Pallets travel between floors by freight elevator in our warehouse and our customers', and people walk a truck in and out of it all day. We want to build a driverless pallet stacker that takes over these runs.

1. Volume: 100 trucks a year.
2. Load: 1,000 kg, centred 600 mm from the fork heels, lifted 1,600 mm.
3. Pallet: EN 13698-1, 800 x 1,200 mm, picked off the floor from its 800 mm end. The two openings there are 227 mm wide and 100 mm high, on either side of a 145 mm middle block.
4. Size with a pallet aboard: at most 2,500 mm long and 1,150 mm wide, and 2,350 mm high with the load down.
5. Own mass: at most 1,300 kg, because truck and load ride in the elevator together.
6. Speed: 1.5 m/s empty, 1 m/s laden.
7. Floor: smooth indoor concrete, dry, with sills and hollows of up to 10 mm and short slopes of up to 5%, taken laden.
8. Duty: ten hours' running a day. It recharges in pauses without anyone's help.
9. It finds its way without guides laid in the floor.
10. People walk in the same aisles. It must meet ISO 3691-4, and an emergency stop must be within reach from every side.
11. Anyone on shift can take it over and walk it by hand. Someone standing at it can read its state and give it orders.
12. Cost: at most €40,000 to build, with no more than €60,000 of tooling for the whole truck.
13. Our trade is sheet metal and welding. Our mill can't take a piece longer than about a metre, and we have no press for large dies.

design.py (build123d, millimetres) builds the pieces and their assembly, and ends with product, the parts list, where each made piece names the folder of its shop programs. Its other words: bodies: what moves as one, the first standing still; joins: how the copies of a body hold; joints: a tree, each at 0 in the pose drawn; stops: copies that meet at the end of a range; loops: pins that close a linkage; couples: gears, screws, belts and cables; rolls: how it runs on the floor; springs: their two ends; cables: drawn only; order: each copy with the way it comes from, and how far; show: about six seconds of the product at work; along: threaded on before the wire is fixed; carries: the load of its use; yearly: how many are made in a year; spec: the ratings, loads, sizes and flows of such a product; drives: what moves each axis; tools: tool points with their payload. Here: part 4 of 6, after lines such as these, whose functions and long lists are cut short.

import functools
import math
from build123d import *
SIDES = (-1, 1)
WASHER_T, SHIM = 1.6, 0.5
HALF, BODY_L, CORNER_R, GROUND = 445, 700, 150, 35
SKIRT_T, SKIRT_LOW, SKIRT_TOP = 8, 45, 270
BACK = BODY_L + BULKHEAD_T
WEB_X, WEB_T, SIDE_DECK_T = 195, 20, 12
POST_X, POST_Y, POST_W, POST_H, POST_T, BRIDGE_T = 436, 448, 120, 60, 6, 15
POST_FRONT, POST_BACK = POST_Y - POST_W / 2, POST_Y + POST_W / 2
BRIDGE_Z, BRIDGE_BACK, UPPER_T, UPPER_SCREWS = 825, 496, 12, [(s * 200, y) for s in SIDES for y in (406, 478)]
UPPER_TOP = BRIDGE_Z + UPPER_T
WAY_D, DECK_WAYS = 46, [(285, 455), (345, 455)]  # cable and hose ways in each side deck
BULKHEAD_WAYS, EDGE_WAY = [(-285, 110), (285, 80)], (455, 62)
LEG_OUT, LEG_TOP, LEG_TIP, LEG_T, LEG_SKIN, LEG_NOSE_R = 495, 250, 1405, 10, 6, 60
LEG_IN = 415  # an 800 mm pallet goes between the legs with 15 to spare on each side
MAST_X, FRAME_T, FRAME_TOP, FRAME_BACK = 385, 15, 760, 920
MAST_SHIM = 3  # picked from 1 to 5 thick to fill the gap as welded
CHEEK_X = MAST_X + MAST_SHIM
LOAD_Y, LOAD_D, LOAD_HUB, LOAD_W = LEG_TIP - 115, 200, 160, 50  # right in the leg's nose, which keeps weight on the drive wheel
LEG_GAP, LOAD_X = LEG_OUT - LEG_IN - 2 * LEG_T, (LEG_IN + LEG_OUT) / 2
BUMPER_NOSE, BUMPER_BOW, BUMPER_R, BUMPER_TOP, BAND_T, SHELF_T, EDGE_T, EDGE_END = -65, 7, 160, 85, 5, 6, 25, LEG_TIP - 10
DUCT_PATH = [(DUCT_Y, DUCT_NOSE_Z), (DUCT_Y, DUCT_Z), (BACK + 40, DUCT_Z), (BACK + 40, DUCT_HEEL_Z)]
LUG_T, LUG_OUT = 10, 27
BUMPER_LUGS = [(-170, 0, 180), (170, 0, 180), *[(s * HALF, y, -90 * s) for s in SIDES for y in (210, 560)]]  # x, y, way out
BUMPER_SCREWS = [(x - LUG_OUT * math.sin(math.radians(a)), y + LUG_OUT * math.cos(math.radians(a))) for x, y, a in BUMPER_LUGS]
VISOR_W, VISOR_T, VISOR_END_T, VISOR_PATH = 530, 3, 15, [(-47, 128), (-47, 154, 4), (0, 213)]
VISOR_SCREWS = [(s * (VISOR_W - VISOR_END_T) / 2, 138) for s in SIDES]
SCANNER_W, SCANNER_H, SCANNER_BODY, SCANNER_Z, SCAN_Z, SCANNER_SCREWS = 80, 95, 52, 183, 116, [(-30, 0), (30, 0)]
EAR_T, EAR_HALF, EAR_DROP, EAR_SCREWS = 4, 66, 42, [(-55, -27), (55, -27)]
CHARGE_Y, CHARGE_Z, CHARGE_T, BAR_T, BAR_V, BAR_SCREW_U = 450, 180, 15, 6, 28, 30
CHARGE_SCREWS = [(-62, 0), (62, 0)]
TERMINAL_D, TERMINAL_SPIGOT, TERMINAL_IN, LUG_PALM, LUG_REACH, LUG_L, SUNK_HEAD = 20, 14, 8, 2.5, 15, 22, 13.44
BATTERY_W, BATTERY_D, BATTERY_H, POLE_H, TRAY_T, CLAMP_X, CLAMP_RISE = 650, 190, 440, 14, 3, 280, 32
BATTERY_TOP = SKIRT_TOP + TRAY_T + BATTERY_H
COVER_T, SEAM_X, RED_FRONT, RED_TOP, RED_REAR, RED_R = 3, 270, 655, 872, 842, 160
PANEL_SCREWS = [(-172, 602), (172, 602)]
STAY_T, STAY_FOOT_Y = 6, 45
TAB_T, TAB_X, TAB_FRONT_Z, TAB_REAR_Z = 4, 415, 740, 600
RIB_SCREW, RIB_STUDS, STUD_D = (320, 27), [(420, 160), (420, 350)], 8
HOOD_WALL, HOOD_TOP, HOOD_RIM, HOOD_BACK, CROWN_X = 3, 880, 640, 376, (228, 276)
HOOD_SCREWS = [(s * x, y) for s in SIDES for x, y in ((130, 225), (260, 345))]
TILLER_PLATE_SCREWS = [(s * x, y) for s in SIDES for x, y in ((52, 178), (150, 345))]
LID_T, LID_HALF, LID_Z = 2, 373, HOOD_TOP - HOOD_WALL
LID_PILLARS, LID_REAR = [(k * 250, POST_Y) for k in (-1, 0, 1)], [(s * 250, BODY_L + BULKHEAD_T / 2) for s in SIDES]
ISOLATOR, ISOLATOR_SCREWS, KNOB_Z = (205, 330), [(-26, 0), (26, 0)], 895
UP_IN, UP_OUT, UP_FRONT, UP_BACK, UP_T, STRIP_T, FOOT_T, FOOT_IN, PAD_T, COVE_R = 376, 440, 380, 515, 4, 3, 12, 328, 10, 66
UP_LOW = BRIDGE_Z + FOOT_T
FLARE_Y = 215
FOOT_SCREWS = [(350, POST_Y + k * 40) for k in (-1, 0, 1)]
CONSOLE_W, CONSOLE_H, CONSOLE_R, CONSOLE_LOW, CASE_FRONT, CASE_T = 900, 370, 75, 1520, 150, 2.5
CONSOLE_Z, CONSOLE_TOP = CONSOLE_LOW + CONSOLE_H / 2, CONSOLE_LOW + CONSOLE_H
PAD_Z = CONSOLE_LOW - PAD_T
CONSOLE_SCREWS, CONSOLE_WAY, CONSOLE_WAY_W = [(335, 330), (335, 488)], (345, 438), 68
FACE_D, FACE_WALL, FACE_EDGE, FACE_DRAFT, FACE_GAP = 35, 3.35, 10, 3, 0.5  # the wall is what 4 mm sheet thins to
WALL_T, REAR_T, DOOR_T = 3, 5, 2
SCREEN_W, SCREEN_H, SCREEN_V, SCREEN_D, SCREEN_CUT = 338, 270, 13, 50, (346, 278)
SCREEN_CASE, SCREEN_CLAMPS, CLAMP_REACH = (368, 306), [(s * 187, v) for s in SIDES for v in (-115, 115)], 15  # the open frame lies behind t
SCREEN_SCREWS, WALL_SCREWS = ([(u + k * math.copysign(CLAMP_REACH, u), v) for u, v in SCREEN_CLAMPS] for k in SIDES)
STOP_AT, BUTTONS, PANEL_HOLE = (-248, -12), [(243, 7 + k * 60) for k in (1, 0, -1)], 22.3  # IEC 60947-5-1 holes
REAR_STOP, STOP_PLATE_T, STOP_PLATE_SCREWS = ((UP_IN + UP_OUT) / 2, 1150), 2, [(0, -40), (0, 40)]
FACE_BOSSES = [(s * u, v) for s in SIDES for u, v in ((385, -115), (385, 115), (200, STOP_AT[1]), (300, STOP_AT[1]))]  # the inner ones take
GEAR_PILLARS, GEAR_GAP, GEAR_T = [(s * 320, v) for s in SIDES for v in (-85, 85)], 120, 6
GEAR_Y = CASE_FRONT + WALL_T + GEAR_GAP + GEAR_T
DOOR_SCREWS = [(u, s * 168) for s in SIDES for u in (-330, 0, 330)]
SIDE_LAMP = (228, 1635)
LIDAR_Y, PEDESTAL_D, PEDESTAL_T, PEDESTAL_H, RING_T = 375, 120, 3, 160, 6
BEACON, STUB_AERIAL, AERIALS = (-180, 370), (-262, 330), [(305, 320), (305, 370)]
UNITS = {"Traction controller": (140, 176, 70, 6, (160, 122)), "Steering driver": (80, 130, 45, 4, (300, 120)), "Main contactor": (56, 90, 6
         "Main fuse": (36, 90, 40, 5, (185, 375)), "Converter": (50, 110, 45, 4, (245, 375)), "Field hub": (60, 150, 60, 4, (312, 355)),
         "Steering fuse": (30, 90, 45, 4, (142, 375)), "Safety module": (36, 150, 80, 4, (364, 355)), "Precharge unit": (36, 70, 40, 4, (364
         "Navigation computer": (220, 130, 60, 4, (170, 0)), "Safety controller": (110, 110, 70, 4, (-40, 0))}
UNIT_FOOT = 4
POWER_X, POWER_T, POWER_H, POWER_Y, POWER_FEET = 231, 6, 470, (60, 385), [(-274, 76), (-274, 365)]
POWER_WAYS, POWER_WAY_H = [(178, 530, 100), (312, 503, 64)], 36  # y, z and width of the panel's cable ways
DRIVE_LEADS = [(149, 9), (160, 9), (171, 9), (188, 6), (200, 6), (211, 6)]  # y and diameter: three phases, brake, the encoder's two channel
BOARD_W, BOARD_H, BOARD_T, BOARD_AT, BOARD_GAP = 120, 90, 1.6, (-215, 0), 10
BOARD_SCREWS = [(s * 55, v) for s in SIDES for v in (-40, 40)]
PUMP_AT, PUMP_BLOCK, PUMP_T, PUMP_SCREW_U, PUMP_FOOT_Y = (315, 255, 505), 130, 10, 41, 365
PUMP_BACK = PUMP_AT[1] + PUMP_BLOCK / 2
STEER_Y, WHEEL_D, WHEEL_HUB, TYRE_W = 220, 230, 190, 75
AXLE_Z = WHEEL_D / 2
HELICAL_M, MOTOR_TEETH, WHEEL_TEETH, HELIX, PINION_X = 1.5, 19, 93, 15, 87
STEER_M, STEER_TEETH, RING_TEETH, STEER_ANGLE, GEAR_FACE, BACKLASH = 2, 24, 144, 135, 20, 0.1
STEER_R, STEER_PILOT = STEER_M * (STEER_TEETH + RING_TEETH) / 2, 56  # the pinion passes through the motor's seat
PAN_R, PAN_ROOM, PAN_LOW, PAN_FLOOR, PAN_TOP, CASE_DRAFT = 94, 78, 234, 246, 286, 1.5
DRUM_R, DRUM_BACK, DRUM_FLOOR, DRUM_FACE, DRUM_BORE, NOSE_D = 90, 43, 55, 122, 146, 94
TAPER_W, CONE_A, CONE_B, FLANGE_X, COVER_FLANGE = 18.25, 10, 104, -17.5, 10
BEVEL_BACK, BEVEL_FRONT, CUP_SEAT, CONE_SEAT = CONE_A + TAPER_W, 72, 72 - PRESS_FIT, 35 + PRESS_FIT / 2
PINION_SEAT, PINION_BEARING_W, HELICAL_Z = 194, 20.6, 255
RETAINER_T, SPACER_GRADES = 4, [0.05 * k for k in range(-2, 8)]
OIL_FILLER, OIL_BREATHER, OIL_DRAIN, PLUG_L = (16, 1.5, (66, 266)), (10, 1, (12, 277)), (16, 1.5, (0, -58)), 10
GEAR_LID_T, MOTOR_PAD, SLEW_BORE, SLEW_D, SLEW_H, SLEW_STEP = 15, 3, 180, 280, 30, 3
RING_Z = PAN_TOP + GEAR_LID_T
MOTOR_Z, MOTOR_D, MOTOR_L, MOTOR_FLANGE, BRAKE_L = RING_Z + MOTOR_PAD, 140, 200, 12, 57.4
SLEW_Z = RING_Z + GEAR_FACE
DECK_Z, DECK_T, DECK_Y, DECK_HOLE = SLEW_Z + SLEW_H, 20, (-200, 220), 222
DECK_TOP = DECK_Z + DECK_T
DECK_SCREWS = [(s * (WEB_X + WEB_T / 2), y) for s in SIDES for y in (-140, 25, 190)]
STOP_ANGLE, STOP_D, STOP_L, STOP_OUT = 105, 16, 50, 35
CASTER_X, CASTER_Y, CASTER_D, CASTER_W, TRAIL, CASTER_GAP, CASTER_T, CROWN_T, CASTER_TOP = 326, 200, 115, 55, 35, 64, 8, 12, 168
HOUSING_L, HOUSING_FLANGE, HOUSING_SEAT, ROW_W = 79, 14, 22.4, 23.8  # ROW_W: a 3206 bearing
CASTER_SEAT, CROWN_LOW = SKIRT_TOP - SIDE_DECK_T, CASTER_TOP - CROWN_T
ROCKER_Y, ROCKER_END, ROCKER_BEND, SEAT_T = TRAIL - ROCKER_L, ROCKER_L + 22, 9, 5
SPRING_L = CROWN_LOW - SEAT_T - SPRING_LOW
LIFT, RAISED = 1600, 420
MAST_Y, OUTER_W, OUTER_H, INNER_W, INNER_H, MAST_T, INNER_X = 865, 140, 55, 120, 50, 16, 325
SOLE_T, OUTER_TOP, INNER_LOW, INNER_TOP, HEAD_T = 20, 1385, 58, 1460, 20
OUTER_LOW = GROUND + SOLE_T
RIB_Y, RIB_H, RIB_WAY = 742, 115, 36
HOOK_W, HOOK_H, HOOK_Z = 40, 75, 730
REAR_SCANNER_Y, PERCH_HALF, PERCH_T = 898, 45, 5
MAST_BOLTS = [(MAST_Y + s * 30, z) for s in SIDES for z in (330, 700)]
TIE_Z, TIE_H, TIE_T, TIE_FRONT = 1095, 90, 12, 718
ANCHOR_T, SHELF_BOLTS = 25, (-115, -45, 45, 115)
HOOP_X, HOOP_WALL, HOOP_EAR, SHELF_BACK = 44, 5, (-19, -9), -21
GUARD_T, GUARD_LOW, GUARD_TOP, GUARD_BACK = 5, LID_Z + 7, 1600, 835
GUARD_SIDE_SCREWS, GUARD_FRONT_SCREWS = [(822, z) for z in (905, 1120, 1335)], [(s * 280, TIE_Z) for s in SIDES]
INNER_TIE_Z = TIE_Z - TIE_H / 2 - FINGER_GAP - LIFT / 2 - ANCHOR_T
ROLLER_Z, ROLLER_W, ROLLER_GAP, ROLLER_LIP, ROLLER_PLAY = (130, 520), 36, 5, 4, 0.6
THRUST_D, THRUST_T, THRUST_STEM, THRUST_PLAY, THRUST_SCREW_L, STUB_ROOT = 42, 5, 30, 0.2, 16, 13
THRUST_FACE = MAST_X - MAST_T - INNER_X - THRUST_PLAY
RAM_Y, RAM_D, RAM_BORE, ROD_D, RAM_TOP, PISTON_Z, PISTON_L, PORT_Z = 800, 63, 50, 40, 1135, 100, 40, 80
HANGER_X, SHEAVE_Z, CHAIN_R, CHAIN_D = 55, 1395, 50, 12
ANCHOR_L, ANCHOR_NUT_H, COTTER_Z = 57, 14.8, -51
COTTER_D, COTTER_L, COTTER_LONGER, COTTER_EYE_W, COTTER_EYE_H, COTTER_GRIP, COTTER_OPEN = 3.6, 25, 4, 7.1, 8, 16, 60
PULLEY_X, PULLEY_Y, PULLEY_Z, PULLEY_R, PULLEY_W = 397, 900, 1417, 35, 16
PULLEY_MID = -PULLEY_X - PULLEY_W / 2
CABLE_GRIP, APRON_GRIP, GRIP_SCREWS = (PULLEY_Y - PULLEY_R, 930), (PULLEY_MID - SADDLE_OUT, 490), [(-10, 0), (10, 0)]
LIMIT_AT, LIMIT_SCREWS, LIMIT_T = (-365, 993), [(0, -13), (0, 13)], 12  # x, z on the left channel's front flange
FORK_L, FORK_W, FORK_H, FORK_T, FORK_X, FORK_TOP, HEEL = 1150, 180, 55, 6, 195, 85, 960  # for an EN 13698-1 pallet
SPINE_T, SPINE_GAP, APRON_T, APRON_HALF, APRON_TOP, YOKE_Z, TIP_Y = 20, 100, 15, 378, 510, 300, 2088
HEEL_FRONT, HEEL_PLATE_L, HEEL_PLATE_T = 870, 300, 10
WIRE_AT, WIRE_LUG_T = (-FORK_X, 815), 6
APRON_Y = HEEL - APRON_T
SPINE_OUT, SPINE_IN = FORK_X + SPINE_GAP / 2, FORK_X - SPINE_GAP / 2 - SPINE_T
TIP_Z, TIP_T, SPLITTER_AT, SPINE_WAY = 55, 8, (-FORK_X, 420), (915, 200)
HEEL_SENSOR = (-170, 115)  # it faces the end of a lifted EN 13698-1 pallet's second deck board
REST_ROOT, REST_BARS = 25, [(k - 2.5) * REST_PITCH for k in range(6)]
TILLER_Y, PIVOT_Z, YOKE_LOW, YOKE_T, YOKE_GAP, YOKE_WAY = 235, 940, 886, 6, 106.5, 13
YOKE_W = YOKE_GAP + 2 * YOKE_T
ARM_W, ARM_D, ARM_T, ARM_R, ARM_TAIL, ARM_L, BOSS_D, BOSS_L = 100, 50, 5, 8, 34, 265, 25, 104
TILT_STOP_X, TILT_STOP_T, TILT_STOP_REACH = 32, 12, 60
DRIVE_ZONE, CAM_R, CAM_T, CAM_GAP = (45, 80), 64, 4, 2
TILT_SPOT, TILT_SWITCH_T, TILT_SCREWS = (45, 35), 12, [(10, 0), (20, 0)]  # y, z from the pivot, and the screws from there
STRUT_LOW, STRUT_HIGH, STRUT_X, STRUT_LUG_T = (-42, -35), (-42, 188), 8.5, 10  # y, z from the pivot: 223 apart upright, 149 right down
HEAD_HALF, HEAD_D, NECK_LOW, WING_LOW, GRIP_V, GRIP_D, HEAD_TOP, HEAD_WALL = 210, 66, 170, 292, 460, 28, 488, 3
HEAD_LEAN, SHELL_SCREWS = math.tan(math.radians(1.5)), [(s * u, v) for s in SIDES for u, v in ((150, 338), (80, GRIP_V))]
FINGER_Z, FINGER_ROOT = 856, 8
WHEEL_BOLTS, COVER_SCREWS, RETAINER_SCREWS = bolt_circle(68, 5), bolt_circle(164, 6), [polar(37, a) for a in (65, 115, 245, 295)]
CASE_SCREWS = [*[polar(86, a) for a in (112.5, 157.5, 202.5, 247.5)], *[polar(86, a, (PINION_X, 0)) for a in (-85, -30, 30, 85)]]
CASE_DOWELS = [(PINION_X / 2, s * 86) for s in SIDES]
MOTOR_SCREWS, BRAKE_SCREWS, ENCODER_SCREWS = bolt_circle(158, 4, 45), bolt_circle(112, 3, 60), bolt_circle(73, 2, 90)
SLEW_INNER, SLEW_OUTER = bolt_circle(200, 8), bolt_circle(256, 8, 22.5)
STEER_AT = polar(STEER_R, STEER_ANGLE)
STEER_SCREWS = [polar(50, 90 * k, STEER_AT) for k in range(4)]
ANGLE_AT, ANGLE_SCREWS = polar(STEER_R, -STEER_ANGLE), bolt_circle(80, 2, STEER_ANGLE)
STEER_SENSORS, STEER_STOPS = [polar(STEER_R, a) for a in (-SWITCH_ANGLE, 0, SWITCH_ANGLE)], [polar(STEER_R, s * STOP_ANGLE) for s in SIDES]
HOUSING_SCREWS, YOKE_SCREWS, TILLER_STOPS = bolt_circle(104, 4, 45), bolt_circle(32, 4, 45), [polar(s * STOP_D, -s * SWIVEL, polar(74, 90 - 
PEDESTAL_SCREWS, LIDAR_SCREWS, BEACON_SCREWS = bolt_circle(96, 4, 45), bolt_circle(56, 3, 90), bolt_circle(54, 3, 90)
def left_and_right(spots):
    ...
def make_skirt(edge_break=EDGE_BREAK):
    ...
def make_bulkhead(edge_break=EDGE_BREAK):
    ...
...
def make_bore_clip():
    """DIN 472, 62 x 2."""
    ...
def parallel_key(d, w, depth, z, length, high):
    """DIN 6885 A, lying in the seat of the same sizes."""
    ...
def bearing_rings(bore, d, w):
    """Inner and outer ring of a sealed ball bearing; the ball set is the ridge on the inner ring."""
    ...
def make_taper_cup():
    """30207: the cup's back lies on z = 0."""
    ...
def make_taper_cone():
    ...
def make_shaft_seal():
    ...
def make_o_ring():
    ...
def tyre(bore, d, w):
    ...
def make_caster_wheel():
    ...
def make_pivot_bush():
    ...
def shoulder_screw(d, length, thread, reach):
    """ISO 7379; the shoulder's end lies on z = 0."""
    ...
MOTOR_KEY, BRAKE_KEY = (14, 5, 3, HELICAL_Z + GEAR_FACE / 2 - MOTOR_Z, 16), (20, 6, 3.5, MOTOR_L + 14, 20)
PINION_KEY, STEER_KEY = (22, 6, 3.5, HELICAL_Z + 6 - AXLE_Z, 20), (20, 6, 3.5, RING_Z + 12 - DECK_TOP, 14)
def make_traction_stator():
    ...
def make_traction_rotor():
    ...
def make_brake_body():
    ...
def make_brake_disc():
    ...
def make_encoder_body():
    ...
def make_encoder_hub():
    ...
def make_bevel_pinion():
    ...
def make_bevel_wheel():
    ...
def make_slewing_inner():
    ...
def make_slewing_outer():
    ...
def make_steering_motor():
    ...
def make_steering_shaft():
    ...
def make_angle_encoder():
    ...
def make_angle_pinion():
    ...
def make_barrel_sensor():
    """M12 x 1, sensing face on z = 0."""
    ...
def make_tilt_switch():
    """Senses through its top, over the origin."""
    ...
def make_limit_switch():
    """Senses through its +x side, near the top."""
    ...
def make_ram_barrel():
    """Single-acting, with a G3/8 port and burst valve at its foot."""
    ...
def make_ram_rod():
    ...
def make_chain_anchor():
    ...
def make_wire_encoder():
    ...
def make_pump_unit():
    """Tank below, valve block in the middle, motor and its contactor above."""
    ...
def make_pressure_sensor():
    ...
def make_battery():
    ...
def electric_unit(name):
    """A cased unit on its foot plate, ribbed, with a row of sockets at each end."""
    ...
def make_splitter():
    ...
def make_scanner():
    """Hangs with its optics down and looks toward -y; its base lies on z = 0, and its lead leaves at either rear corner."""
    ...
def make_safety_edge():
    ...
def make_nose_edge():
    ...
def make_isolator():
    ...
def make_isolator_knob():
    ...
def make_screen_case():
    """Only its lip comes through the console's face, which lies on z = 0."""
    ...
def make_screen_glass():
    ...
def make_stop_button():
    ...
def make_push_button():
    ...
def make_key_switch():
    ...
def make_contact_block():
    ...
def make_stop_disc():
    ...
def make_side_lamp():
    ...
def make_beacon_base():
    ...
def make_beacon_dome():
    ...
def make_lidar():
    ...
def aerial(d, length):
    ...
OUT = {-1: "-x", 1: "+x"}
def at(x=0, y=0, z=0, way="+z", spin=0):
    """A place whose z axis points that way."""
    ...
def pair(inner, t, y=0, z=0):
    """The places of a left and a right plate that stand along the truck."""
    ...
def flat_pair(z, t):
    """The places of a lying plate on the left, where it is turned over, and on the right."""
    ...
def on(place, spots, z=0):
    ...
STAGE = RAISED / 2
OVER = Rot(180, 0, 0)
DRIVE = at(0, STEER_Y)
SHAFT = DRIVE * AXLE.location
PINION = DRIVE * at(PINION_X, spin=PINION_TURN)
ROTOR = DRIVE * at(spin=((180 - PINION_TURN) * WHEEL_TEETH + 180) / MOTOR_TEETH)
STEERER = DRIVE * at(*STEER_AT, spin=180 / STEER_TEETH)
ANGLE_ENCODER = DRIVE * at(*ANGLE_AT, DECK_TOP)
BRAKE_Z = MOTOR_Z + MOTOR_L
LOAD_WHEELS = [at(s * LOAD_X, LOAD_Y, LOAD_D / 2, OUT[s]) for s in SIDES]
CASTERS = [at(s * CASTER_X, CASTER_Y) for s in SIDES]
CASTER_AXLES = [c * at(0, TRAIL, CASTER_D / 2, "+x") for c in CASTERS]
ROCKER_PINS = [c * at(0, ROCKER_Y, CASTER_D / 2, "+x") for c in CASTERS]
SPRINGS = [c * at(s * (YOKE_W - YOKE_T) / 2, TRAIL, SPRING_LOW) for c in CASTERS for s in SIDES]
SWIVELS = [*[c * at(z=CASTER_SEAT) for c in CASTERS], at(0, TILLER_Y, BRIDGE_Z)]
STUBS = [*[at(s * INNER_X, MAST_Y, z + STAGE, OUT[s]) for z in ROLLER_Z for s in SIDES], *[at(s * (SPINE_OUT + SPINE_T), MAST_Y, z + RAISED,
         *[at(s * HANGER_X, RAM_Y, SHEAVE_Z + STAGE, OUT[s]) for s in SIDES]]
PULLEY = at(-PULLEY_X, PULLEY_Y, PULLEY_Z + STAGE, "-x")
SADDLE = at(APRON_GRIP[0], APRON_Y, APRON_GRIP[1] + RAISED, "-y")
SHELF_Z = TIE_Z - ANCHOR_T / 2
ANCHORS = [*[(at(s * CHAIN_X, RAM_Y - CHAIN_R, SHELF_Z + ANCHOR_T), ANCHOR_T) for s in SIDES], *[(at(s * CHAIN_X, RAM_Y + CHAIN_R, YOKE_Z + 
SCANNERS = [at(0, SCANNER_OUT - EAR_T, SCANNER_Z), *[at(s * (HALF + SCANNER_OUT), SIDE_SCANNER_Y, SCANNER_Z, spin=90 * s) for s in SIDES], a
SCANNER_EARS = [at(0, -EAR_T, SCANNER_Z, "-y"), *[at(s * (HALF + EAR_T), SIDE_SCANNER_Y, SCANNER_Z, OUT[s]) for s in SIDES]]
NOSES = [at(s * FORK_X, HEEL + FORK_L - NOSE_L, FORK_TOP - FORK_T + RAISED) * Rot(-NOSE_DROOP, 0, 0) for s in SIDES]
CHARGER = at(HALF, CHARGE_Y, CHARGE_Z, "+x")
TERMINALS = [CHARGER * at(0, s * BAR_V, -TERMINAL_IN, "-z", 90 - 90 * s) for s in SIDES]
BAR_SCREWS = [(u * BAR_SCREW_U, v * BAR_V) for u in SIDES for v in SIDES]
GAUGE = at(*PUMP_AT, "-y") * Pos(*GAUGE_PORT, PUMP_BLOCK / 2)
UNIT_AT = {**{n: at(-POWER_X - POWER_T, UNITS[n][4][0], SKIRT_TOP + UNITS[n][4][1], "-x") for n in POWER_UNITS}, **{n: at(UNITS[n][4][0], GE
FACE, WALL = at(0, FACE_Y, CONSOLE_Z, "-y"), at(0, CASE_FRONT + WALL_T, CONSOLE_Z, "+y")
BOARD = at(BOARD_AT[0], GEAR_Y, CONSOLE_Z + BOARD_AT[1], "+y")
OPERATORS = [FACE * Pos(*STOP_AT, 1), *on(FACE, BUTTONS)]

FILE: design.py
REAR_STOPS = [at(s * REAR_STOP[0], UP_BACK + STOP_PLATE_T, REAR_STOP[1], "+y") for s in SIDES]
SIDE_LAMPS = [at(s * CONSOLE_W / 2, *SIDE_LAMP, OUT[s]) for s in SIDES]
ROOF, PEDESTAL = at(z=CONSOLE_TOP), at(0, LIDAR_Y, CONSOLE_TOP)
PIVOT = at(0, TILLER_Y, PIVOT_Z)
PIVOT_PIN = PIVOT * at(way="+x")
STRUT = PIVOT * at(0, *STRUT_HIGH, "+x", -90)  # rod down
STRUT_PINS = [PIVOT * at(STRUT_X, *p, "-x") for p in (STRUT_LOW, STRUT_HIGH)]
TILT_SWITCH = PIVOT * at(-YOKE_GAP / 2, *TILT_SPOT, "+x")
GUARD_FIXINGS = [*[at(s * (MAST_X + GUARD_T), *p, OUT[s]) for s in SIDES for p in GUARD_SIDE_SCREWS], *on(at(0, TIE_FRONT - GUARD_T, 0, "-y"), GUARD_FRONT_SCREWS)]
LIMIT_SWITCH = at(LIMIT_AT[0], MAST_Y - OUTER_W / 2, LIMIT_AT[1], "-y")
EYES = [*[at(s * FORK_X, TIP_Y, TIP_Z + RAISED, "-y") for s in SIDES], at(HEEL_SENSOR[0], APRON_Y + TIP_T, HEEL_SENSOR[1] + RAISED, "-y")]


def unit_fixings(names, d):
    return [p for n in names if UNITS[n][3] == d for p in on(UNIT_AT[n], unit_screws(n), UNIT_FOOT)]


def pin_ends(place, span):
    return [place * OVER * Pos(0, 0, span / 2 + 0.2), place * Pos(0, 0, span / 2 + 0.2)]


def copies(places, piece):
    return [place * piece for place in places]


if __name__ == "__main__":
    row_inner, row_outer = bearing_rings(30, 62, ROW_W)
    hub_inner, hub_outer = bearing_rings(25, 62, 17)
    pinion_inner, pinion_outer = bearing_rings(25, 52, PINION_BEARING_W)
    hub_seats = [w * Pos(0, 0, z) for w in LOAD_WHEELS for z in (-LOAD_W / 2, LOAD_W / 2 - 17)]
    swivel_seats = [h * Pos(0, 0, -HOUSING_SEAT - k * ROW_W) for h in SWIVELS for k in (1, 2)]
    roller_seats = [s * Pos(0, 0, ROLLER_GAP + ROLLER_LIP) for s in STUBS]
    rollers = [s * Pos(0, 0, ROLLER_GAP) for s in STUBS]
    mast_bolts = [at(s * (CHEEK_X + FRAME_T), y, z, OUT[s]) for s in SIDES for y, z in MAST_BOLTS]
    pinion_seats = [PINION * at(z=z) for z in (PINION_SEAT, PAN_FLOOR - PINION_BEARING_W)]
    encoders = [DRIVE * at(z=BRAKE_Z + BRAKE_L), SWIVELS[2] * at(z=-HOUSING_L, way="-z", spin=180)]
    assembly = Compound(children=[
        at(0, BACK, 0, "-y") * make_bulkhead(),  # Bulkhead-1
        at() * make_skirt(),  # Skirt-1
        *copies(pair(WEB_X, WEB_T), make_web()),  # Web
        *copies(flat_pair(SKIRT_TOP - SIDE_DECK_T, SIDE_DECK_T), make_side_deck()),  # Side deck
        *copies([at(s * POST_X, POST_Y, SKIRT_TOP, spin=90 * s) for s in SIDES], make_post()),  # Post
        at(z=BRIDGE_Z - BRIDGE_T) * make_bridge(),  # Bridge-1
        at(0, BODY_L, SKIRT_TOP) * make_battery_tray(),  # Battery tray-1
        *copies([*on(at(), left_and_right(DECK_WAYS), SKIRT_TOP - SIDE_DECK_T), *on(at(0, BACK, 0, "-y"), BULKHEAD_WAYS)], grommet(WAY_D, WAY_D - 6, SIDE_DECK_T)),  # Deck grommet
        *copies(pair(CHEEK_X, FRAME_T), make_mast_cheek()),  # Mast cheek
        *copies(pair(CHEEK_X + FRAME_T, LEG_IN - CHEEK_X - FRAME_T), make_leg_packer()),  # Leg packer
        *copies(pair(LEG_IN, LEG_T), make_leg_wall()),  # Leg wall
        *copies(pair(LEG_OUT - LEG_T, LEG_T), make_leg_cheek()),  # Leg cheek
        *copies(pair(LEG_IN + LEG_T, LEG_GAP), make_leg_top()),  # Leg top
        *copies([at(s * LOAD_X, BACK, GROUND) for s in SIDES], make_leg_sole()),  # Leg sole
        *copies([at(s * LOAD_X) for s in SIDES], make_lead_duct()),  # Lead duct
        *copies([at(s * LOAD_X, *DUCT_PATH[end]) for s in SIDES for end in (0, -1)], make_duct_bush()),  # Duct bush
        *copies([at(x, y, BUMPER_TOP - SHELF_T - LUG_T, spin=a) for x, y, a in BUMPER_LUGS], make_bumper_lug()),  # Bumper lug
        at(z=GROUND) * make_bumper_band(),  # Bumper band-1
        at(z=BUMPER_TOP - SHELF_T) * make_bumper_shelf(),  # Bumper shelf-1
        at(z=GROUND) * make_safety_edge(),  # Safety edge-1
        *copies([at(s * LOAD_X, LEG_TIP) for s in SIDES], make_nose_edge()),  # Nose edge
        *copies(on(at(), BUMPER_SCREWS, BUMPER_TOP), button_screw(8, 16)),  # Bumper screw
        at() * make_visor(),  # Visor-1
        *copies(pair(VISOR_W / 2 - VISOR_END_T, VISOR_END_T), make_visor_end()),  # Visor end
        *copies(on(at(way="-y"), VISOR_SCREWS, VISOR_T - VISOR_PATH[0][0]), button_screw(6, 60)),  # Visor screw
        *copies(SCANNERS, make_scanner()),  # Scanner
        *copies([SCANNERS[0] * at(spin=180), *SCANNERS[1:3]], make_scanner_bracket()),  # Scanner bracket
        *copies([p for s, t in zip(SCANNERS, (EAR_T, EAR_T, EAR_T, PERCH_T)) for p in on(s, SCANNER_SCREWS, t)], button_screw(5, 12)),  # Scanner screw
        *copies([p for ears in SCANNER_EARS for p in on(ears, EAR_SCREWS)], button_screw(5, 12)),  # Ear screw

        CHARGER * make_charge_block(),  # Charge block-1
        *copies(on(CHARGER, [(0, s * BAR_V) for s in SIDES], CHARGE_T), make_charge_bar()),  # Charge bar
        *copies(TERMINALS, make_charge_post()),  # Charge post
        *copies(TERMINALS, make_cable_lug()),  # Cable lug
        *copies([t * Pos(0, 0, LUG_PALM) for t in TERMINALS], washer(8.4, 18, 2)),  # Lug washer
        *copies([t * Pos(0, 0, LUG_PALM + 2) for t in TERMINALS], cap_screw(8, 20)),  # Lug screw
        *copies(on(CHARGER, BAR_SCREWS, CHARGE_T + BAR_T - 0.3), sunk_screw(35)),  # Bar screw
        *copies([p * OVER for p in on(CHARGER, BAR_SCREWS, -WASHER_T)], make_lock_nut()),  # Bar nut
        *copies([*on(CHARGER, BAR_SCREWS, -WASHER_T), *on(CHARGER, CHARGE_SCREWS, CHARGE_T), *on(at(), HOOD_SCREWS, HOOD_TOP)], washer(6.4, 18, WASHER_T)),  # Wide washer
        *copies(on(CHARGER, CHARGE_SCREWS, CHARGE_T + WASHER_T), button_screw(6, 25)),  # Block screw

        *copies(LOAD_WHEELS, make_load_hub()),  # Load hub
        *copies(LOAD_WHEELS, tyre(LOAD_HUB, LOAD_D, LOAD_W)),  # Load tyre
        *copies(hub_seats, hub_inner),  # Hub bearing inner
        *copies(hub_seats, hub_outer),  # Hub bearing outer
        *copies([w * Pos(0, 0, 17 - LOAD_W / 2) for w in LOAD_WHEELS], make_hub_spacer()),  # Hub spacer
        *copies([w * turn * Pos(0, 0, LOAD_W / 2) for w in LOAD_WHEELS for turn in (OVER, Rot())], make_axle_washer()),  # Axle washer
        *copies(LOAD_WHEELS, make_load_axle()),  # Load axle
        *copies([w * Pos(0, 0, LEG_OUT - LOAD_X + 0.3) for w in LOAD_WHEELS], circlip(20)),  # Load axle circlip

        *copies(SWIVELS, make_swivel_housing()),  # Swivel housing
        *copies(swivel_seats, row_inner),  # Swivel bearing inner
        *copies(swivel_seats, row_outer),  # Swivel bearing outer
        *copies([s * Pos(0, 0, -2) for s in swivel_seats[1::2]], make_bore_clip()),  # Swivel bore circlip
        *copies([*[h * Pos(0, 0, -HOUSING_SEAT) for h in SWIVELS[:2]], swivel_seats[5] * OVER], circlip(30)),  # Swivel circlip
        *copies([p * OVER for h in SWIVELS for p in on(h, HOUSING_SCREWS, -HOUSING_FLANGE)], cap_screw(8, 25)),  # Housing screw
        *copies([c * at(z=CROWN_LOW) for c in CASTERS], make_caster_crown()),  # Caster crown
        *copies([c * p for c in CASTERS for p in pair(CASTER_GAP / 2, CASTER_T, ROCKER_Y, CASTER_D / 2)], make_caster_cheek()),  # Caster cheek
        *copies([c * at(z=CASTER_TOP) for c in CASTERS], make_kingpin()),  # Kingpin
        *copies(ROCKER_PINS, make_pivot_boss()),  # Rocker boss
        *copies([p * turn * Pos(0, 0, BOSS_L / 2) for p in ROCKER_PINS for turn in (OVER, Rot())], make_pivot_bush()),  # Rocker bush
        *copies([at(*p.position) for p in ROCKER_PINS], make_caster_rocker()),  # Caster rocker
        *copies(ROCKER_PINS, make_pivot_pin()),  # Rocker pin
        *copies([p for a in ROCKER_PINS for p in pin_ends(a, YOKE_W)], circlip(16)),  # Rocker circlip
        *copies([*[p * at(z=-SEAT_T) for p in SPRINGS], *[p * at(z=SPRING_L + SEAT_T, way="-z") for p in SPRINGS]], make_spring_seat()),  # Spring seat
        *copies(SPRINGS, make_caster_spring()),  # Caster spring
        *copies(CASTER_AXLES, make_pivot_pin()),  # Caster axle
        *copies(CASTER_AXLES, make_caster_wheel()),  # Caster wheel
        *copies([p for a in CASTER_AXLES for p in pin_ends(a, YOKE_W)], circlip(16)),  # Caster circlip

        DRIVE * make_gear_case(),  # Gear case-1
        SHAFT * make_shaft_seal(),  # Shaft seal-1
        *copies([SHAFT * at(z=CONE_A), SHAFT * at(z=CONE_B + TAPER_W, way="-z")], make_taper_cup()),  # Taper bearing cup
        *copies([SHAFT * at(z=CONE_A - SHIM), SHAFT * at(z=CONE_B + TAPER_W)], washer(56.2, 71.8, SHIM)),  # Cup shim
        *copies([SHAFT * at(z=CONE_A), SHAFT * at(z=CONE_B + TAPER_W, way="-z")], make_taper_cone()),  # Taper bearing cone
        SHAFT * make_wheel_shaft(),  # Wheel shaft-1
        SHAFT * parallel_key(*WHEEL_KEY, 8),  # Wheel key-1
        SHAFT * at(z=PINION_X, way="-z") * make_bevel_wheel(),  # Bevel wheel-1
        SHAFT * at(z=BEVEL_FRONT) * make_wheel_spacer(),  # Wheel spacer-1
        SHAFT * at(z=CONE_B + 17) * slotted_nut(30, 45, 7),  # Wheel shaft nut-1
        SHAFT * make_gear_cover(),  # Gear cover-1
        SHAFT * at(z=117.1) * make_o_ring(),  # Cover O-ring-1
        *copies(on(SHAFT, COVER_SCREWS, DRUM_FACE + COVER_FLANGE), cap_screw(6, 20)),  # Gear cover screw
        *copies([DRIVE * at(way="-y") * Pos(*OIL_FILLER[2], PAN_R), SHAFT * Pos(*OIL_DRAIN[2], DRUM_FACE + COVER_FLANGE)], set_screw(OIL_FILLER[0], PLUG_L)),  # Oil plug
        DRIVE * at(way="-y") * Pos(*OIL_BREATHER[2], PAN_R) * make_breather(),  # Breather-1
        SHAFT * make_drive_hub(),  # Drive hub-1
        SHAFT * tyre(WHEEL_HUB, WHEEL_D, TYRE_W),  # Drive tyre-1
        *copies([p * OVER for p in on(SHAFT, WHEEL_BOLTS, -TYRE_W / 2)], cap_screw(10, 35)),  # Wheel bolt
        PINION * at(z=AXLE_Z) * make_bevel_pinion(),  # Bevel pinion-1
        PINION * at(z=PINION_SEAT - SHIM) * washer(25.1, 35, SHIM),  # Pinion shim-1
        *copies(pinion_seats, pinion_inner),  # Pinion bearing inner
        *copies(pinion_seats, pinion_outer),  # Pinion bearing outer
        PINION * at(z=PINION_SEAT + PINION_BEARING_W) * make_pinion_spacer(),  # Pinion spacer-1
        DRIVE * at(PINION_X, 0, PAN_FLOOR) * make_bearing_retainer(),  # Bearing retainer-1
        *copies(on(DRIVE * at(PINION_X), RETAINER_SCREWS, PAN_FLOOR + RETAINER_T), button_screw(5, 12)),  # Retainer screw
        PINION * at(z=AXLE_Z) * parallel_key(*PINION_KEY, 6),  # Pinion key-1
        PINION * at(z=HELICAL_Z) * make_helical_wheel(),  # Helical wheel-1
        PINION * at(z=HELICAL_Z + GEAR_FACE) * slotted_nut(20, 32, 6),  # Pinion nut-1
        DRIVE * at(z=PAN_TOP) * make_gear_lid(),  # Gear lid-1
        *copies(on(DRIVE, CASE_DOWELS, PAN_TOP - 11), dowel(6, 24)),  # Case dowel
        *copies(on(DRIVE, CASE_SCREWS, PAN_TOP + 6), cap_screw(8, 20)),  # Case screw
        DRIVE * at(z=MOTOR_Z) * make_traction_stator(),  # Traction stator-1
        ROTOR * at(z=MOTOR_Z) * make_traction_rotor(),  # Traction rotor-1
        *copies(on(DRIVE, MOTOR_SCREWS, MOTOR_Z + MOTOR_FLANGE), cap_screw(6, 20)),  # Motor screw
        ROTOR * at(z=MOTOR_Z) * parallel_key(*MOTOR_KEY, 5),  # Motor key-1
        ROTOR * at(z=HELICAL_Z) * make_motor_pinion(),  # Motor pinion-1
        ROTOR * at(z=HELICAL_Z - 1, way="-z") * circlip(14),  # Motor circlip-1
        ROTOR * at(z=MOTOR_Z) * parallel_key(*BRAKE_KEY, 6),  # Brake key-1
        DRIVE * at(z=BRAKE_Z) * make_brake_body(),  # Brake body-1
        ROTOR * at(z=BRAKE_Z) * make_brake_disc(),  # Brake disc-1
        *copies(on(DRIVE, BRAKE_SCREWS, BRAKE_Z + BRAKE_L), cap_screw(6, 70)),  # Brake screw
        *copies(encoders, make_encoder_body()),  # Encoder body
        *copies([e * Pos(0, 0, 0.5) for e in encoders], make_encoder_hub()),  # Encoder hub
        *copies([p for e in encoders for p in on(e, ENCODER_SCREWS, 2)], cap_screw(3, 8)),  # Encoder screw
        DRIVE * at(z=RING_Z) * make_ring_gear(),  # Ring gear-1
        DRIVE * at(z=SLEW_Z) * make_slewing_inner(),  # Slewing inner ring-1
        DRIVE * at(z=SLEW_Z) * make_slewing_outer(),  # Slewing outer ring-1
        *copies(on(DRIVE, SLEW_INNER, SLEW_Z + SLEW_H), cap_screw(8, 60)),  # Inner ring screw
        DRIVE * at(z=DECK_Z) * make_drive_deck(),  # Drive deck-1
        *copies(on(DRIVE, SLEW_OUTER, DECK_TOP), cap_screw(8, 40)),  # Outer ring screw
        *copies(on(DRIVE, DECK_SCREWS, DECK_TOP), cap_screw(10, 40)),  # Deck screw
        *copies([DRIVE * at(STEER_R, 0, RING_Z + STOP_OUT - STOP_L), *on(DRIVE, STEER_STOPS, DECK_Z - STOP_OUT), *on(at(0, TILLER_Y), TILLER_STOPS, UPPER_TOP + STOP_OUT - STOP_L)], dowel(STOP_D, STOP_L)),  # Stop pin
        DRIVE * at(*STEER_AT, DECK_TOP) * make_steering_motor(),  # Steering motor-1
        STEERER * at(z=DECK_TOP) * make_steering_shaft(),  # Steering shaft-1
        STEERER * at(z=DECK_TOP) * parallel_key(*STEER_KEY, 6),  # Steering key-1
        STEERER * at(z=RING_Z + 2) * make_steering_pinion(),  # Steering pinion-1
        STEERER * at(z=RING_Z + 2, way="-z") * circlip(20),  # Steering circlip-1
        ANGLE_ENCODER * make_angle_encoder(),  # Angle encoder-1
        ANGLE_ENCODER * Rot(0, 0, 180 / STEER_TEETH) * make_angle_pinion(),  # Angle pinion-1
        *copies([*on(DRIVE, STEER_SCREWS, DECK_TOP + 8), *on(ANGLE_ENCODER, ANGLE_SCREWS, 8)], cap_screw(6, 20)),  # Steering screw
        *copies(on(DRIVE, STEER_SENSORS, RING_Z + STOP_OUT + 2), make_barrel_sensor()),  # Inductive switch
        *copies([e * Pos(0, 0, -6) for e in EYES], make_barrel_sensor()),  # Photo sensor
        *copies([*on(DRIVE, STEER_SENSORS, DECK_TOP), *[e * Pos(0, 0, TIP_T) for e in EYES]], nut(12, 17, 4)),  # Sensor nut

        at(z=GROUND) * make_mast_sole(),  # Mast sole-1
        at(0, RIB_Y + SOLE_T, OUTER_LOW, "-y") * make_sole_rib(),  # Sole rib-1
        *copies(pair(MAST_X - SOLE_T - 8, SOLE_T, 0, OUTER_LOW), make_sole_gusset()),  # Sole gusset
        at() * make_scanner_perch(),  # Scanner perch-1
        *copies([at(s * MAST_X, MAST_Y, OUTER_LOW, spin=90 * s) for s in SIDES], make_outer_channel()),  # Outer channel
        at(z=TIE_Z) * make_mast_tie(),  # Mast tie-1
        *copies(pair(MAST_X, SOLE_T, MAST_Y, HOOK_Z), make_mast_lug()),  # Mast lug
        *copies([p for _, z in MAST_BOLTS[:2] for p in pair(MAST_X, MAST_SHIM, MAST_Y, z)], make_mast_shim()),  # Mast shim
        *copies(mast_bolts, washer(13, 24, 2.5)),  # Mast washer
        *copies([p * Pos(0, 0, 2.5) for p in mast_bolts], cap_screw(12, 35)),  # Mast bolt
        at(0, RAM_Y) * make_ram_barrel(),  # Lift cylinder-1
        at(0, RAM_Y, STAGE) * make_ram_rod(),  # Piston rod-1
        at(0, RAM_Y, SHELF_Z) * make_anchor_shelf(),  # Anchor shelf-1
        *copies([at(x, TIE_FRONT, TIE_Z, "-y") for x in SHELF_BOLTS], cap_screw(10, 30)),  # Shelf bolt
        at(0, RAM_Y, SHELF_Z) * make_ram_hoop(),  # Ram hoop-1
        *copies([at(s * HOOP_X, RAM_Y + HOOP_EAR[1], TIE_Z, "+y") for s in SIDES], cap_screw(8, 25)),  # Hoop screw
        *copies([at(s * INNER_X, MAST_Y, INNER_LOW + STAGE, spin=90 * s) for s in SIDES], make_inner_channel()),  # Inner channel
        at(0, RAM_Y, INNER_TIE_Z + STAGE) * make_inner_tie(),  # Inner tie-1
        at(z=INNER_TOP + STAGE) * make_mast_head(),  # Mast head-1
        at(0, RAM_Y, INNER_TOP + HEAD_T + STAGE) * cap_screw(12, 40),  # Rod screw-1
        *copies(pair(HANGER_X - SPINE_T, SPINE_T, RAM_Y, SHEAVE_Z + STAGE), make_sheave_hanger()),  # Sheave hanger
        PULLEY * Pos(0, 0, -10) * make_pulley_hanger(),  # Pulley hanger-1
        PULLEY * make_cable_pulley(),  # Cable pulley-1
        PULLEY * shoulder_screw(10, PULLEY_W, 8, 13),  # Pulley screw-1
        at(-MAST_X, *CABLE_GRIP, "-x") * cable_clamp(28, -PULLEY_MID - MAST_X),  # Cable clamp-1
        *copies(on(at(-MAST_X, *CABLE_GRIP, "-x"), GRIP_SCREWS, 28), cap_screw(5, 40)),  # Cable clamp screw
        *copies(STUBS, make_roller_stub()),  # Roller stub
        *copies([s * Pos(0, 0, THRUST_FACE) for s in STUBS[:8]], make_thrust_pad()),  # Thrust pad
        *copies([s * at(z=THRUST_FACE - THRUST_T - THRUST_STEM - THRUST_SCREW_L, way="-z") for s in STUBS[:8]], set_screw(12, THRUST_SCREW_L)),  # Thrust screw
        *copies(rollers[:4], make_mast_roller()),  # Mast roller
        *copies(rollers[4:8], make_carriage_roller()),  # Carriage roller
        *copies(rollers[8:], make_chain_sheave()),  # Chain sheave
        *copies(roller_seats, row_inner),  # Roller bearing inner
        *copies(roller_seats, row_outer),  # Roller bearing outer
        *copies([s * Pos(0, 0, ROW_W) for s in roller_seats], make_bore_clip()),  # Roller bore circlip
        *copies([s * Pos(0, 0, ROW_W) for s in roller_seats], circlip(30)),  # Roller circlip
        *copies([a for a, _ in ANCHORS], make_chain_anchor()),  # Chain anchor
        *copies([*[a for a, _ in ANCHORS], *[a * at(z=-t, way="-z") for a, t in ANCHORS]], nut(16, 24, ANCHOR_NUT_H)),  # Anchor nut
        *copies([a * at(z=-t - ANCHOR_NUT_H, way="-z") for a, t in ANCHORS], nut(16, 24, 8)),  # Anchor lock nut
        *copies([a * at(COTTER_GRIP / 2, 0, COTTER_Z, "+x") for a, _ in ANCHORS], make_split_pin()),  # Split pin
        at(*WIRE_AT, OUTER_LOW) * make_wire_encoder(),  # Height encoder-1
        *copies(on(at(*WIRE_AT, OUTER_LOW), left_and_right([(40, 0)]), 4), cap_screw(5, 12)),  # Height encoder screw
        LIMIT_SWITCH * make_limit_switch(),  # Limit switch-1
        *copies(on(LIMIT_SWITCH, LIMIT_SCREWS, LIMIT_T), button_screw(5, 20)),  # Limit switch screw
        at() * make_mast_guard(),  # Mast guard-1
        *copies(GUARD_FIXINGS, washer(6.4, 18, WASHER_T)),  # Guard washer
        *copies([p * Pos(0, 0, WASHER_T) for p in GUARD_FIXINGS], button_screw(6, 16)),  # Guard screw

        at(0, HEEL, RAISED, "-y") * make_apron(),  # Apron-1
        *copies(pair(SPINE_OUT, SPINE_T, 0, RAISED), make_outer_spine()),  # Outer spine
        *copies(pair(SPINE_IN, SPINE_T, 0, RAISED), make_inner_spine()),  # Inner spine
        at(z=YOKE_Z + RAISED) * make_chain_yoke(),  # Chain yoke-1
        *copies([at(s * FORK_X, HEEL, FORK_TOP + RAISED) for s in SIDES], make_fork()),  # Fork
        *copies([at(s * FORK_X, HEEL_FRONT, FORK_TOP - FORK_H + RAISED) for s in SIDES], make_heel_plate()),  # Heel plate
        *copies(NOSES, make_nose_top()),  # Nose top
        *copies(NOSES, make_nose_rim()),  # Nose rim
        at(*WIRE_AT, YOKE_Z + RAISED) * make_wire_lug(),  # Wire lug-1
        *copies(EYES[:2], make_tip_plate()),  # Tip plate
        at(0, HEEL - APRON_T / 2, RAISED) * make_backrest_hoop(),  # Backrest hoop-1
        *copies([at(x, HEEL - APRON_T / 2, APRON_TOP - REST_ROOT + RAISED) for x in REST_BARS], make_backrest_bar()),  # Backrest bar
        at(SPLITTER_AT[0], APRON_Y, SPLITTER_AT[1] + RAISED, "-y") * make_splitter(),  # Sensor splitter-1
        *copies(on(at(SPLITTER_AT[0], APRON_Y, SPLITTER_AT[1] + RAISED, "-y"), left_and_right([(20, 0)]), 18), cap_screw(4, 25)),  # Splitter screw
        SADDLE * cable_clamp(13, 5),  # Cable saddle-1
        *copies(on(SADDLE, GRIP_SCREWS, 13), cap_screw(5, 20)),  # Saddle screw

        at(PUMP_AT[0], PUMP_BACK, SKIRT_TOP) * make_pump_bracket(),  # Pump bracket-1
        at(*PUMP_AT) * make_pump_unit(),  # Pump unit-1
        GAUGE * make_pressure_sensor(),  # Pressure sensor-1
        *copies([at(PUMP_AT[0] + s * PUMP_SCREW_U, PUMP_BACK + PUMP_T, PUMP_AT[2], "+y") for s in SIDES], cap_screw(10, 25)),  # Pump screw
        *copies([*[at(PUMP_AT[0] + s * PUMP_SCREW_U, PUMP_FOOT_Y, SKIRT_TOP + PUMP_T) for s in SIDES], *on(at(), POWER_FEET, SKIRT_TOP + POWER_T)], cap_screw(8, 20)),  # Bracket screw
        at(-POWER_X, 0, SKIRT_TOP) * make_power_panel(),  # Power panel-1
        at(-POWER_X, *POWER_WAYS[0][:2], "-x") * panel_grommet(POWER_WAYS[0][2], [(POWER_WAYS[0][0] - y, d) for y, d in DRIVE_LEADS]),  # Lead grommet-1
        at(-POWER_X, *POWER_WAYS[1][:2], "-x") * panel_grommet(POWER_WAYS[1][2]),  # Panel grommet-1
        UNIT_AT["Traction controller"] * electric_unit("Traction controller"),  # Traction controller-1
        UNIT_AT["Steering driver"] * electric_unit("Steering driver"),  # Steering driver-1
        UNIT_AT["Main contactor"] * electric_unit("Main contactor"),  # Main contactor-1
        UNIT_AT["Main fuse"] * electric_unit("Main fuse"),  # Main fuse-1
        UNIT_AT["Converter"] * electric_unit("Converter"),  # Converter-1
        UNIT_AT["Field hub"] * electric_unit("Field hub"),  # Field hub-1
        UNIT_AT["Steering fuse"] * electric_unit("Steering fuse"),  # Steering fuse-1
        UNIT_AT["Safety module"] * electric_unit("Safety module"),  # Safety module-1
        UNIT_AT["Precharge unit"] * electric_unit("Precharge unit"),  # Precharge unit-1
        *copies(unit_fixings(POWER_UNITS, 6), cap_screw(6, 10)),  # Unit screw M6
        *copies(unit_fixings(POWER_UNITS, 5), cap_screw(5, 10)),  # Unit screw M5
        *copies(unit_fixings(UNITS, 4), cap_screw(4, 10)),  # Unit screw M4
        at(0, BODY_L - BATTERY_D / 2, SKIRT_TOP + TRAY_T) * make_battery(),  # Battery-1
        *copies([at(s * CLAMP_X, BODY_L, BATTERY_TOP) for s in SIDES], make_battery_clamp()),  # Battery clamp
        *copies([at(s * CLAMP_X, BODY_L - 4, BATTERY_TOP + CLAMP_RISE, "-y") for s in SIDES], cap_screw(8, 16)),  # Clamp screw
        at(z=BRIDGE_Z) * make_upper_deck(),  # Upper deck-1
        *copies(on(at(), UPPER_SCREWS, UPPER_TOP), cap_screw(10, 25)),  # Upper deck screw
        at(*ISOLATOR, BRIDGE_Z) * make_isolator(),  # Isolator-1
        at(*ISOLATOR, KNOB_Z) * make_isolator_knob(),  # Isolator knob-1
        *copies(on(at(*ISOLATOR), ISOLATOR_SCREWS, UPPER_TOP), cap_screw(5, 20)),  # Isolator screw

        at() * make_left_cover(),  # Left cover-1
        at() * make_right_cover(),  # Right cover-1
        *copies(flat_pair(SKIRT_TOP, TAB_T), make_cover_rib()),  # Cover rib
        *copies(pair(UP_IN, HALF - COVER_T - UP_IN), make_cover_shoulder()),  # Cover shoulder
        *copies([at(s * TAB_X, POST_FRONT, TAB_FRONT_Z, "-y", 90 - 90 * s) for s in SIDES], make_front_tab()),  # Front tab
        *copies([at(s * TAB_X, BODY_L, TAB_REAR_Z, "-y", 90 - 90 * s) for s in SIDES], make_rear_tab()),  # Rear tab
        *copies([*on(at(), left_and_right(RIB_STUDS), SKIRT_TOP), *[at(s * TAB_X, POST_FRONT, TAB_FRONT_Z, "-y") for s in SIDES]], shoulder_screw(STUD_D, TAB_T + 1, 6, 9)),  # Cover stud
        *copies([at(s * TAB_X, BACK, TAB_REAR_Z, "+y") for s in SIDES], cap_screw(6, 20)),  # Rear tab screw
        *copies(on(at(), left_and_right([RIB_SCREW]), SKIRT_TOP + TAB_T), cap_screw(6, 12)),  # Rib screw
        *copies([at(x, 0, DECK_TOP) for x, _ in PANEL_SCREWS], make_panel_stay()),  # Panel stay
        *copies([at(x, STAY_FOOT_Y, DECK_TOP + STAY_T) for x, _ in PANEL_SCREWS], cap_screw(8, 16)),  # Stay screw
        at(0, COVER_T, 0, "-y") * make_front_panel(),  # Front panel-1
        *copies(on(at(way="-y"), PANEL_SCREWS), button_screw(6, 10)),  # Panel screw
        *copies(on(at(), [*HOOD_SCREWS, *LID_PILLARS, *TILLER_PLATE_SCREWS], UPPER_TOP), pillar(6, 10, LID_Z - UPPER_TOP, 10)),  # Hood pillar
        at() * make_hood(),  # Hood-1
        at(z=LID_Z) * make_battery_lid(),  # Battery lid-1

        at(z=LID_Z) * make_tiller_plate(),  # Tiller plate-1
        *copies([*on(at(), HOOD_SCREWS, HOOD_TOP + WASHER_T), *on(at(), [*LID_PILLARS, *LID_REAR, *TILLER_PLATE_SCREWS], LID_Z + LID_T)], button_screw(6, 12)),  # Hood screw

        *copies(flat_pair(BRIDGE_Z, FOOT_T), make_upright_foot()),  # Upright foot
        *copies(pair(UP_OUT - UP_T, UP_T), make_outer_cheek()),  # Outer cheek
        *copies(pair(UP_IN, UP_T), make_inner_cheek()),  # Inner cheek
        at() * make_left_flare(),  # Left flare-1
        at() * make_right_flare(),  # Right flare-1
        *copies([at(0, UP_BACK - STRIP_T, 0, "+y"), at(0, UP_BACK, 0, "-y")], make_upright_back()),  # Upright back
        *copies([at(0, FLARE_Y + STRIP_T, 0, "+y"), at(0, UP_BACK - STRIP_T, 0, "-y")], make_cove()),  # Cove
        *copies(flat_pair(PAD_Z, PAD_T), make_upright_pad()),  # Upright pad
        *copies(on(at(), left_and_right(FOOT_SCREWS), UP_LOW), cap_screw(10, 25)),  # Foot screw
        at(z=CONSOLE_Z) * make_console_case(),  # Console case-1
        *copies(on(at(), left_and_right(CONSOLE_SCREWS), CONSOLE_LOW + CASE_T), cap_screw(8, 12)),  # Console screw
        at(0, CASE_FRONT + WALL_T, CONSOLE_Z, "-y") * make_console_wall(),  # Console wall-1
        at(0, UP_BACK - DOOR_T, CONSOLE_Z, "-y") * make_console_frame(),  # Console frame-1
        at(0, UP_BACK, CONSOLE_Z, "-y") * make_console_door(),  # Console door-1
        *copies(on(at(0, UP_BACK, CONSOLE_Z, "+y"), DOOR_SCREWS), button_screw(5, 8)),  # Door screw
        FACE * Pos(0, 0, -FACE_D) * make_console_face(),  # Console face-1
        *copies(on(FACE, FACE_BOSSES, -FACE_D), make_face_boss()),  # Face boss
        *copies(on(WALL, FACE_BOSSES), tapping_screw(4.2, 16)),  # Face screw
        FACE * Pos(0, SCREEN_V) * make_screen_case(),  # Screen case-1
        FACE * Pos(0, SCREEN_V, -1) * make_screen_glass(),  # Screen glass-1
        *copies(on(WALL * Pos(0, SCREEN_V), SCREEN_CLAMPS), make_screen_clamp()),  # Screen clamp
        *copies(on(WALL * Pos(0, SCREEN_V), [*SCREEN_SCREWS, *WALL_SCREWS], WALL_T), cap_screw(4, 10)),  # Screen screw
        FACE * Pos(*STOP_AT) * make_stop_disc(),  # Stop disc-1
        *copies([OPERATORS[0], *REAR_STOPS], make_stop_button()),  # Stop button
        *copies([p * Pos(0, 0, -STOP_PLATE_T) for p in REAR_STOPS], make_stop_plate()),  # Stop plate
        *copies([p for stop in REAR_STOPS for p in on(stop, STOP_PLATE_SCREWS)], button_screw(4, 8)),  # Stop plate screw
        OPERATORS[1] * make_key_switch(),  # Key switch-1
        OPERATORS[2] * make_push_button(),  # Start button-1
        OPERATORS[3] * make_push_button(),  # Reset button-1
        *copies([*OPERATORS, *REAR_STOPS], make_contact_block()),  # Contact block
        *copies(SIDE_LAMPS, make_side_lamp()),  # Side lamp
        *copies([*on(FACE, [STOP_AT, *BUTTONS], -FACE_WALL - 6), *[p * Pos(0, 0, -CASE_T - 6) for p in SIDE_LAMPS], PIVOT * at(z=HEAD_TOP - HEAD_WALL - 13.5 * HEAD_LEAN - 6), *[p * Pos(0, 0, -STOP_PLATE_T - 6) for p in REAR_STOPS]], nut(22, 27, 6)),  # Ring nut
        *copies(on(WALL, GEAR_PILLARS), pillar(6, 10, GEAR_GAP, 10)),  # Gear pillar
        *copies([p * OVER for p in on(WALL, GEAR_PILLARS, -WALL_T)], make_lock_nut()),  # Pillar nut
        at(0, GEAR_Y, CONSOLE_Z, "-y") * make_gear_plate(),  # Gear plate-1
        *copies(on(WALL, GEAR_PILLARS, GEAR_GAP + GEAR_T), cap_screw(6, 16)),  # Plate screw
        UNIT_AT["Navigation computer"] * electric_unit("Navigation computer"),  # Navigation computer-1
        UNIT_AT["Safety controller"] * electric_unit("Safety controller"),  # Safety controller-1
        *copies(on(BOARD, BOARD_SCREWS), pillar(3, 5.5, BOARD_GAP, 6)),  # Board pillar
        BOARD * Pos(0, 0, BOARD_GAP) * make_relay_board(),  # Relay board-1
        *copies(on(BOARD, BOARD_SCREWS, BOARD_GAP + BOARD_T), cap_screw(3, 6)),  # Board screw
        PEDESTAL * at(z=-CASE_T) * grommet(26, 20, CASE_T),  # Roof grommet-1
        PEDESTAL * make_pedestal_foot(),  # Pedestal foot-1
        PEDESTAL * at(z=RING_T) * make_pedestal_tube(),  # Pedestal tube-1
        PEDESTAL * at(z=PEDESTAL_H - RING_T) * make_pedestal_cap(),  # Pedestal cap-1
        PEDESTAL * at(z=PEDESTAL_H) * make_lidar(),  # Navigation lidar-1
        *copies([p * OVER for p in on(PEDESTAL, LIDAR_SCREWS, PEDESTAL_H - RING_T)], cap_screw(5, 16)),  # Lidar screw
        *copies([p * OVER for p in on(PEDESTAL, PEDESTAL_SCREWS, -CASE_T)], cap_screw(6, 10)),  # Pedestal screw
        ROOF * Pos(*BEACON) * make_beacon_base(),  # Beacon base-1
        ROOF * Pos(*BEACON, 112) * make_beacon_dome(),  # Beacon dome-1
        *copies([p * OVER for p in on(ROOF * Pos(*BEACON), BEACON_SCREWS, -CASE_T)], cap_screw(4, 10)),  # Beacon screw
        ROOF * Pos(*STUB_AERIAL) * aerial(20, 155),  # Radio antenna-1
        *copies(on(ROOF, AERIALS), aerial(10, 152)),  # Wi-Fi antenna
        *copies(on(ROOF, [STUB_AERIAL, *AERIALS], -CASE_T - 4), nut(12, 17, 4)),  # Antenna nut

        SWIVELS[2] * make_tiller_spindle(),  # Tiller spindle-1
        at(0, TILLER_Y + FINGER_ROOT, FINGER_Z, "+y") * dowel(STOP_D, 80),  # Stop finger-1
        at(0, TILLER_Y, YOKE_LOW) * make_tiller_yoke(),  # Tiller yoke-1
        at(0, TILLER_Y, YOKE_LOW) * make_cable_bush(),  # Cable bush-1
        *copies(on(at(0, TILLER_Y), YOKE_SCREWS, YOKE_LOW + YOKE_T), cap_screw(6, 16)),  # Yoke screw
        PIVOT * at(STRUT_X, *STRUT_LOW, "+x") * make_yoke_lug(),  # Yoke lug-1
        PIVOT * make_tiller_arm(),  # Tiller arm-1
        PIVOT * at(STRUT_X, *STRUT_HIGH, "+x") * make_arm_lug(),  # Arm lug-1
        PIVOT_PIN * make_pivot_boss(),  # Pivot boss-1
        *copies([PIVOT * at(s * BOSS_L / 2, way=OUT[s]) for s in SIDES], make_pivot_bush()),  # Pivot bush
        PIVOT_PIN * make_pivot_pin(),  # Pivot pin-1
        *copies([PIVOT * p for p in pair(TILT_STOP_X, TILT_STOP_T)], make_tilt_stop()),  # Tilt stop
        PIVOT * at(TILT_SWITCH_T + CAM_GAP - YOKE_GAP / 2, way="+x") * make_tilt_cam(),  # Tilt cam-1
        TILT_SWITCH * make_tilt_switch(),  # Tilt switch-1
        *copies(on(TILT_SWITCH, TILT_SCREWS, TILT_SWITCH_T - 4.5), cap_screw(4, 12)),  # Tilt switch screw
        *copies(pin_ends(PIVOT_PIN, YOKE_W), circlip(16)),  # Pivot circlip
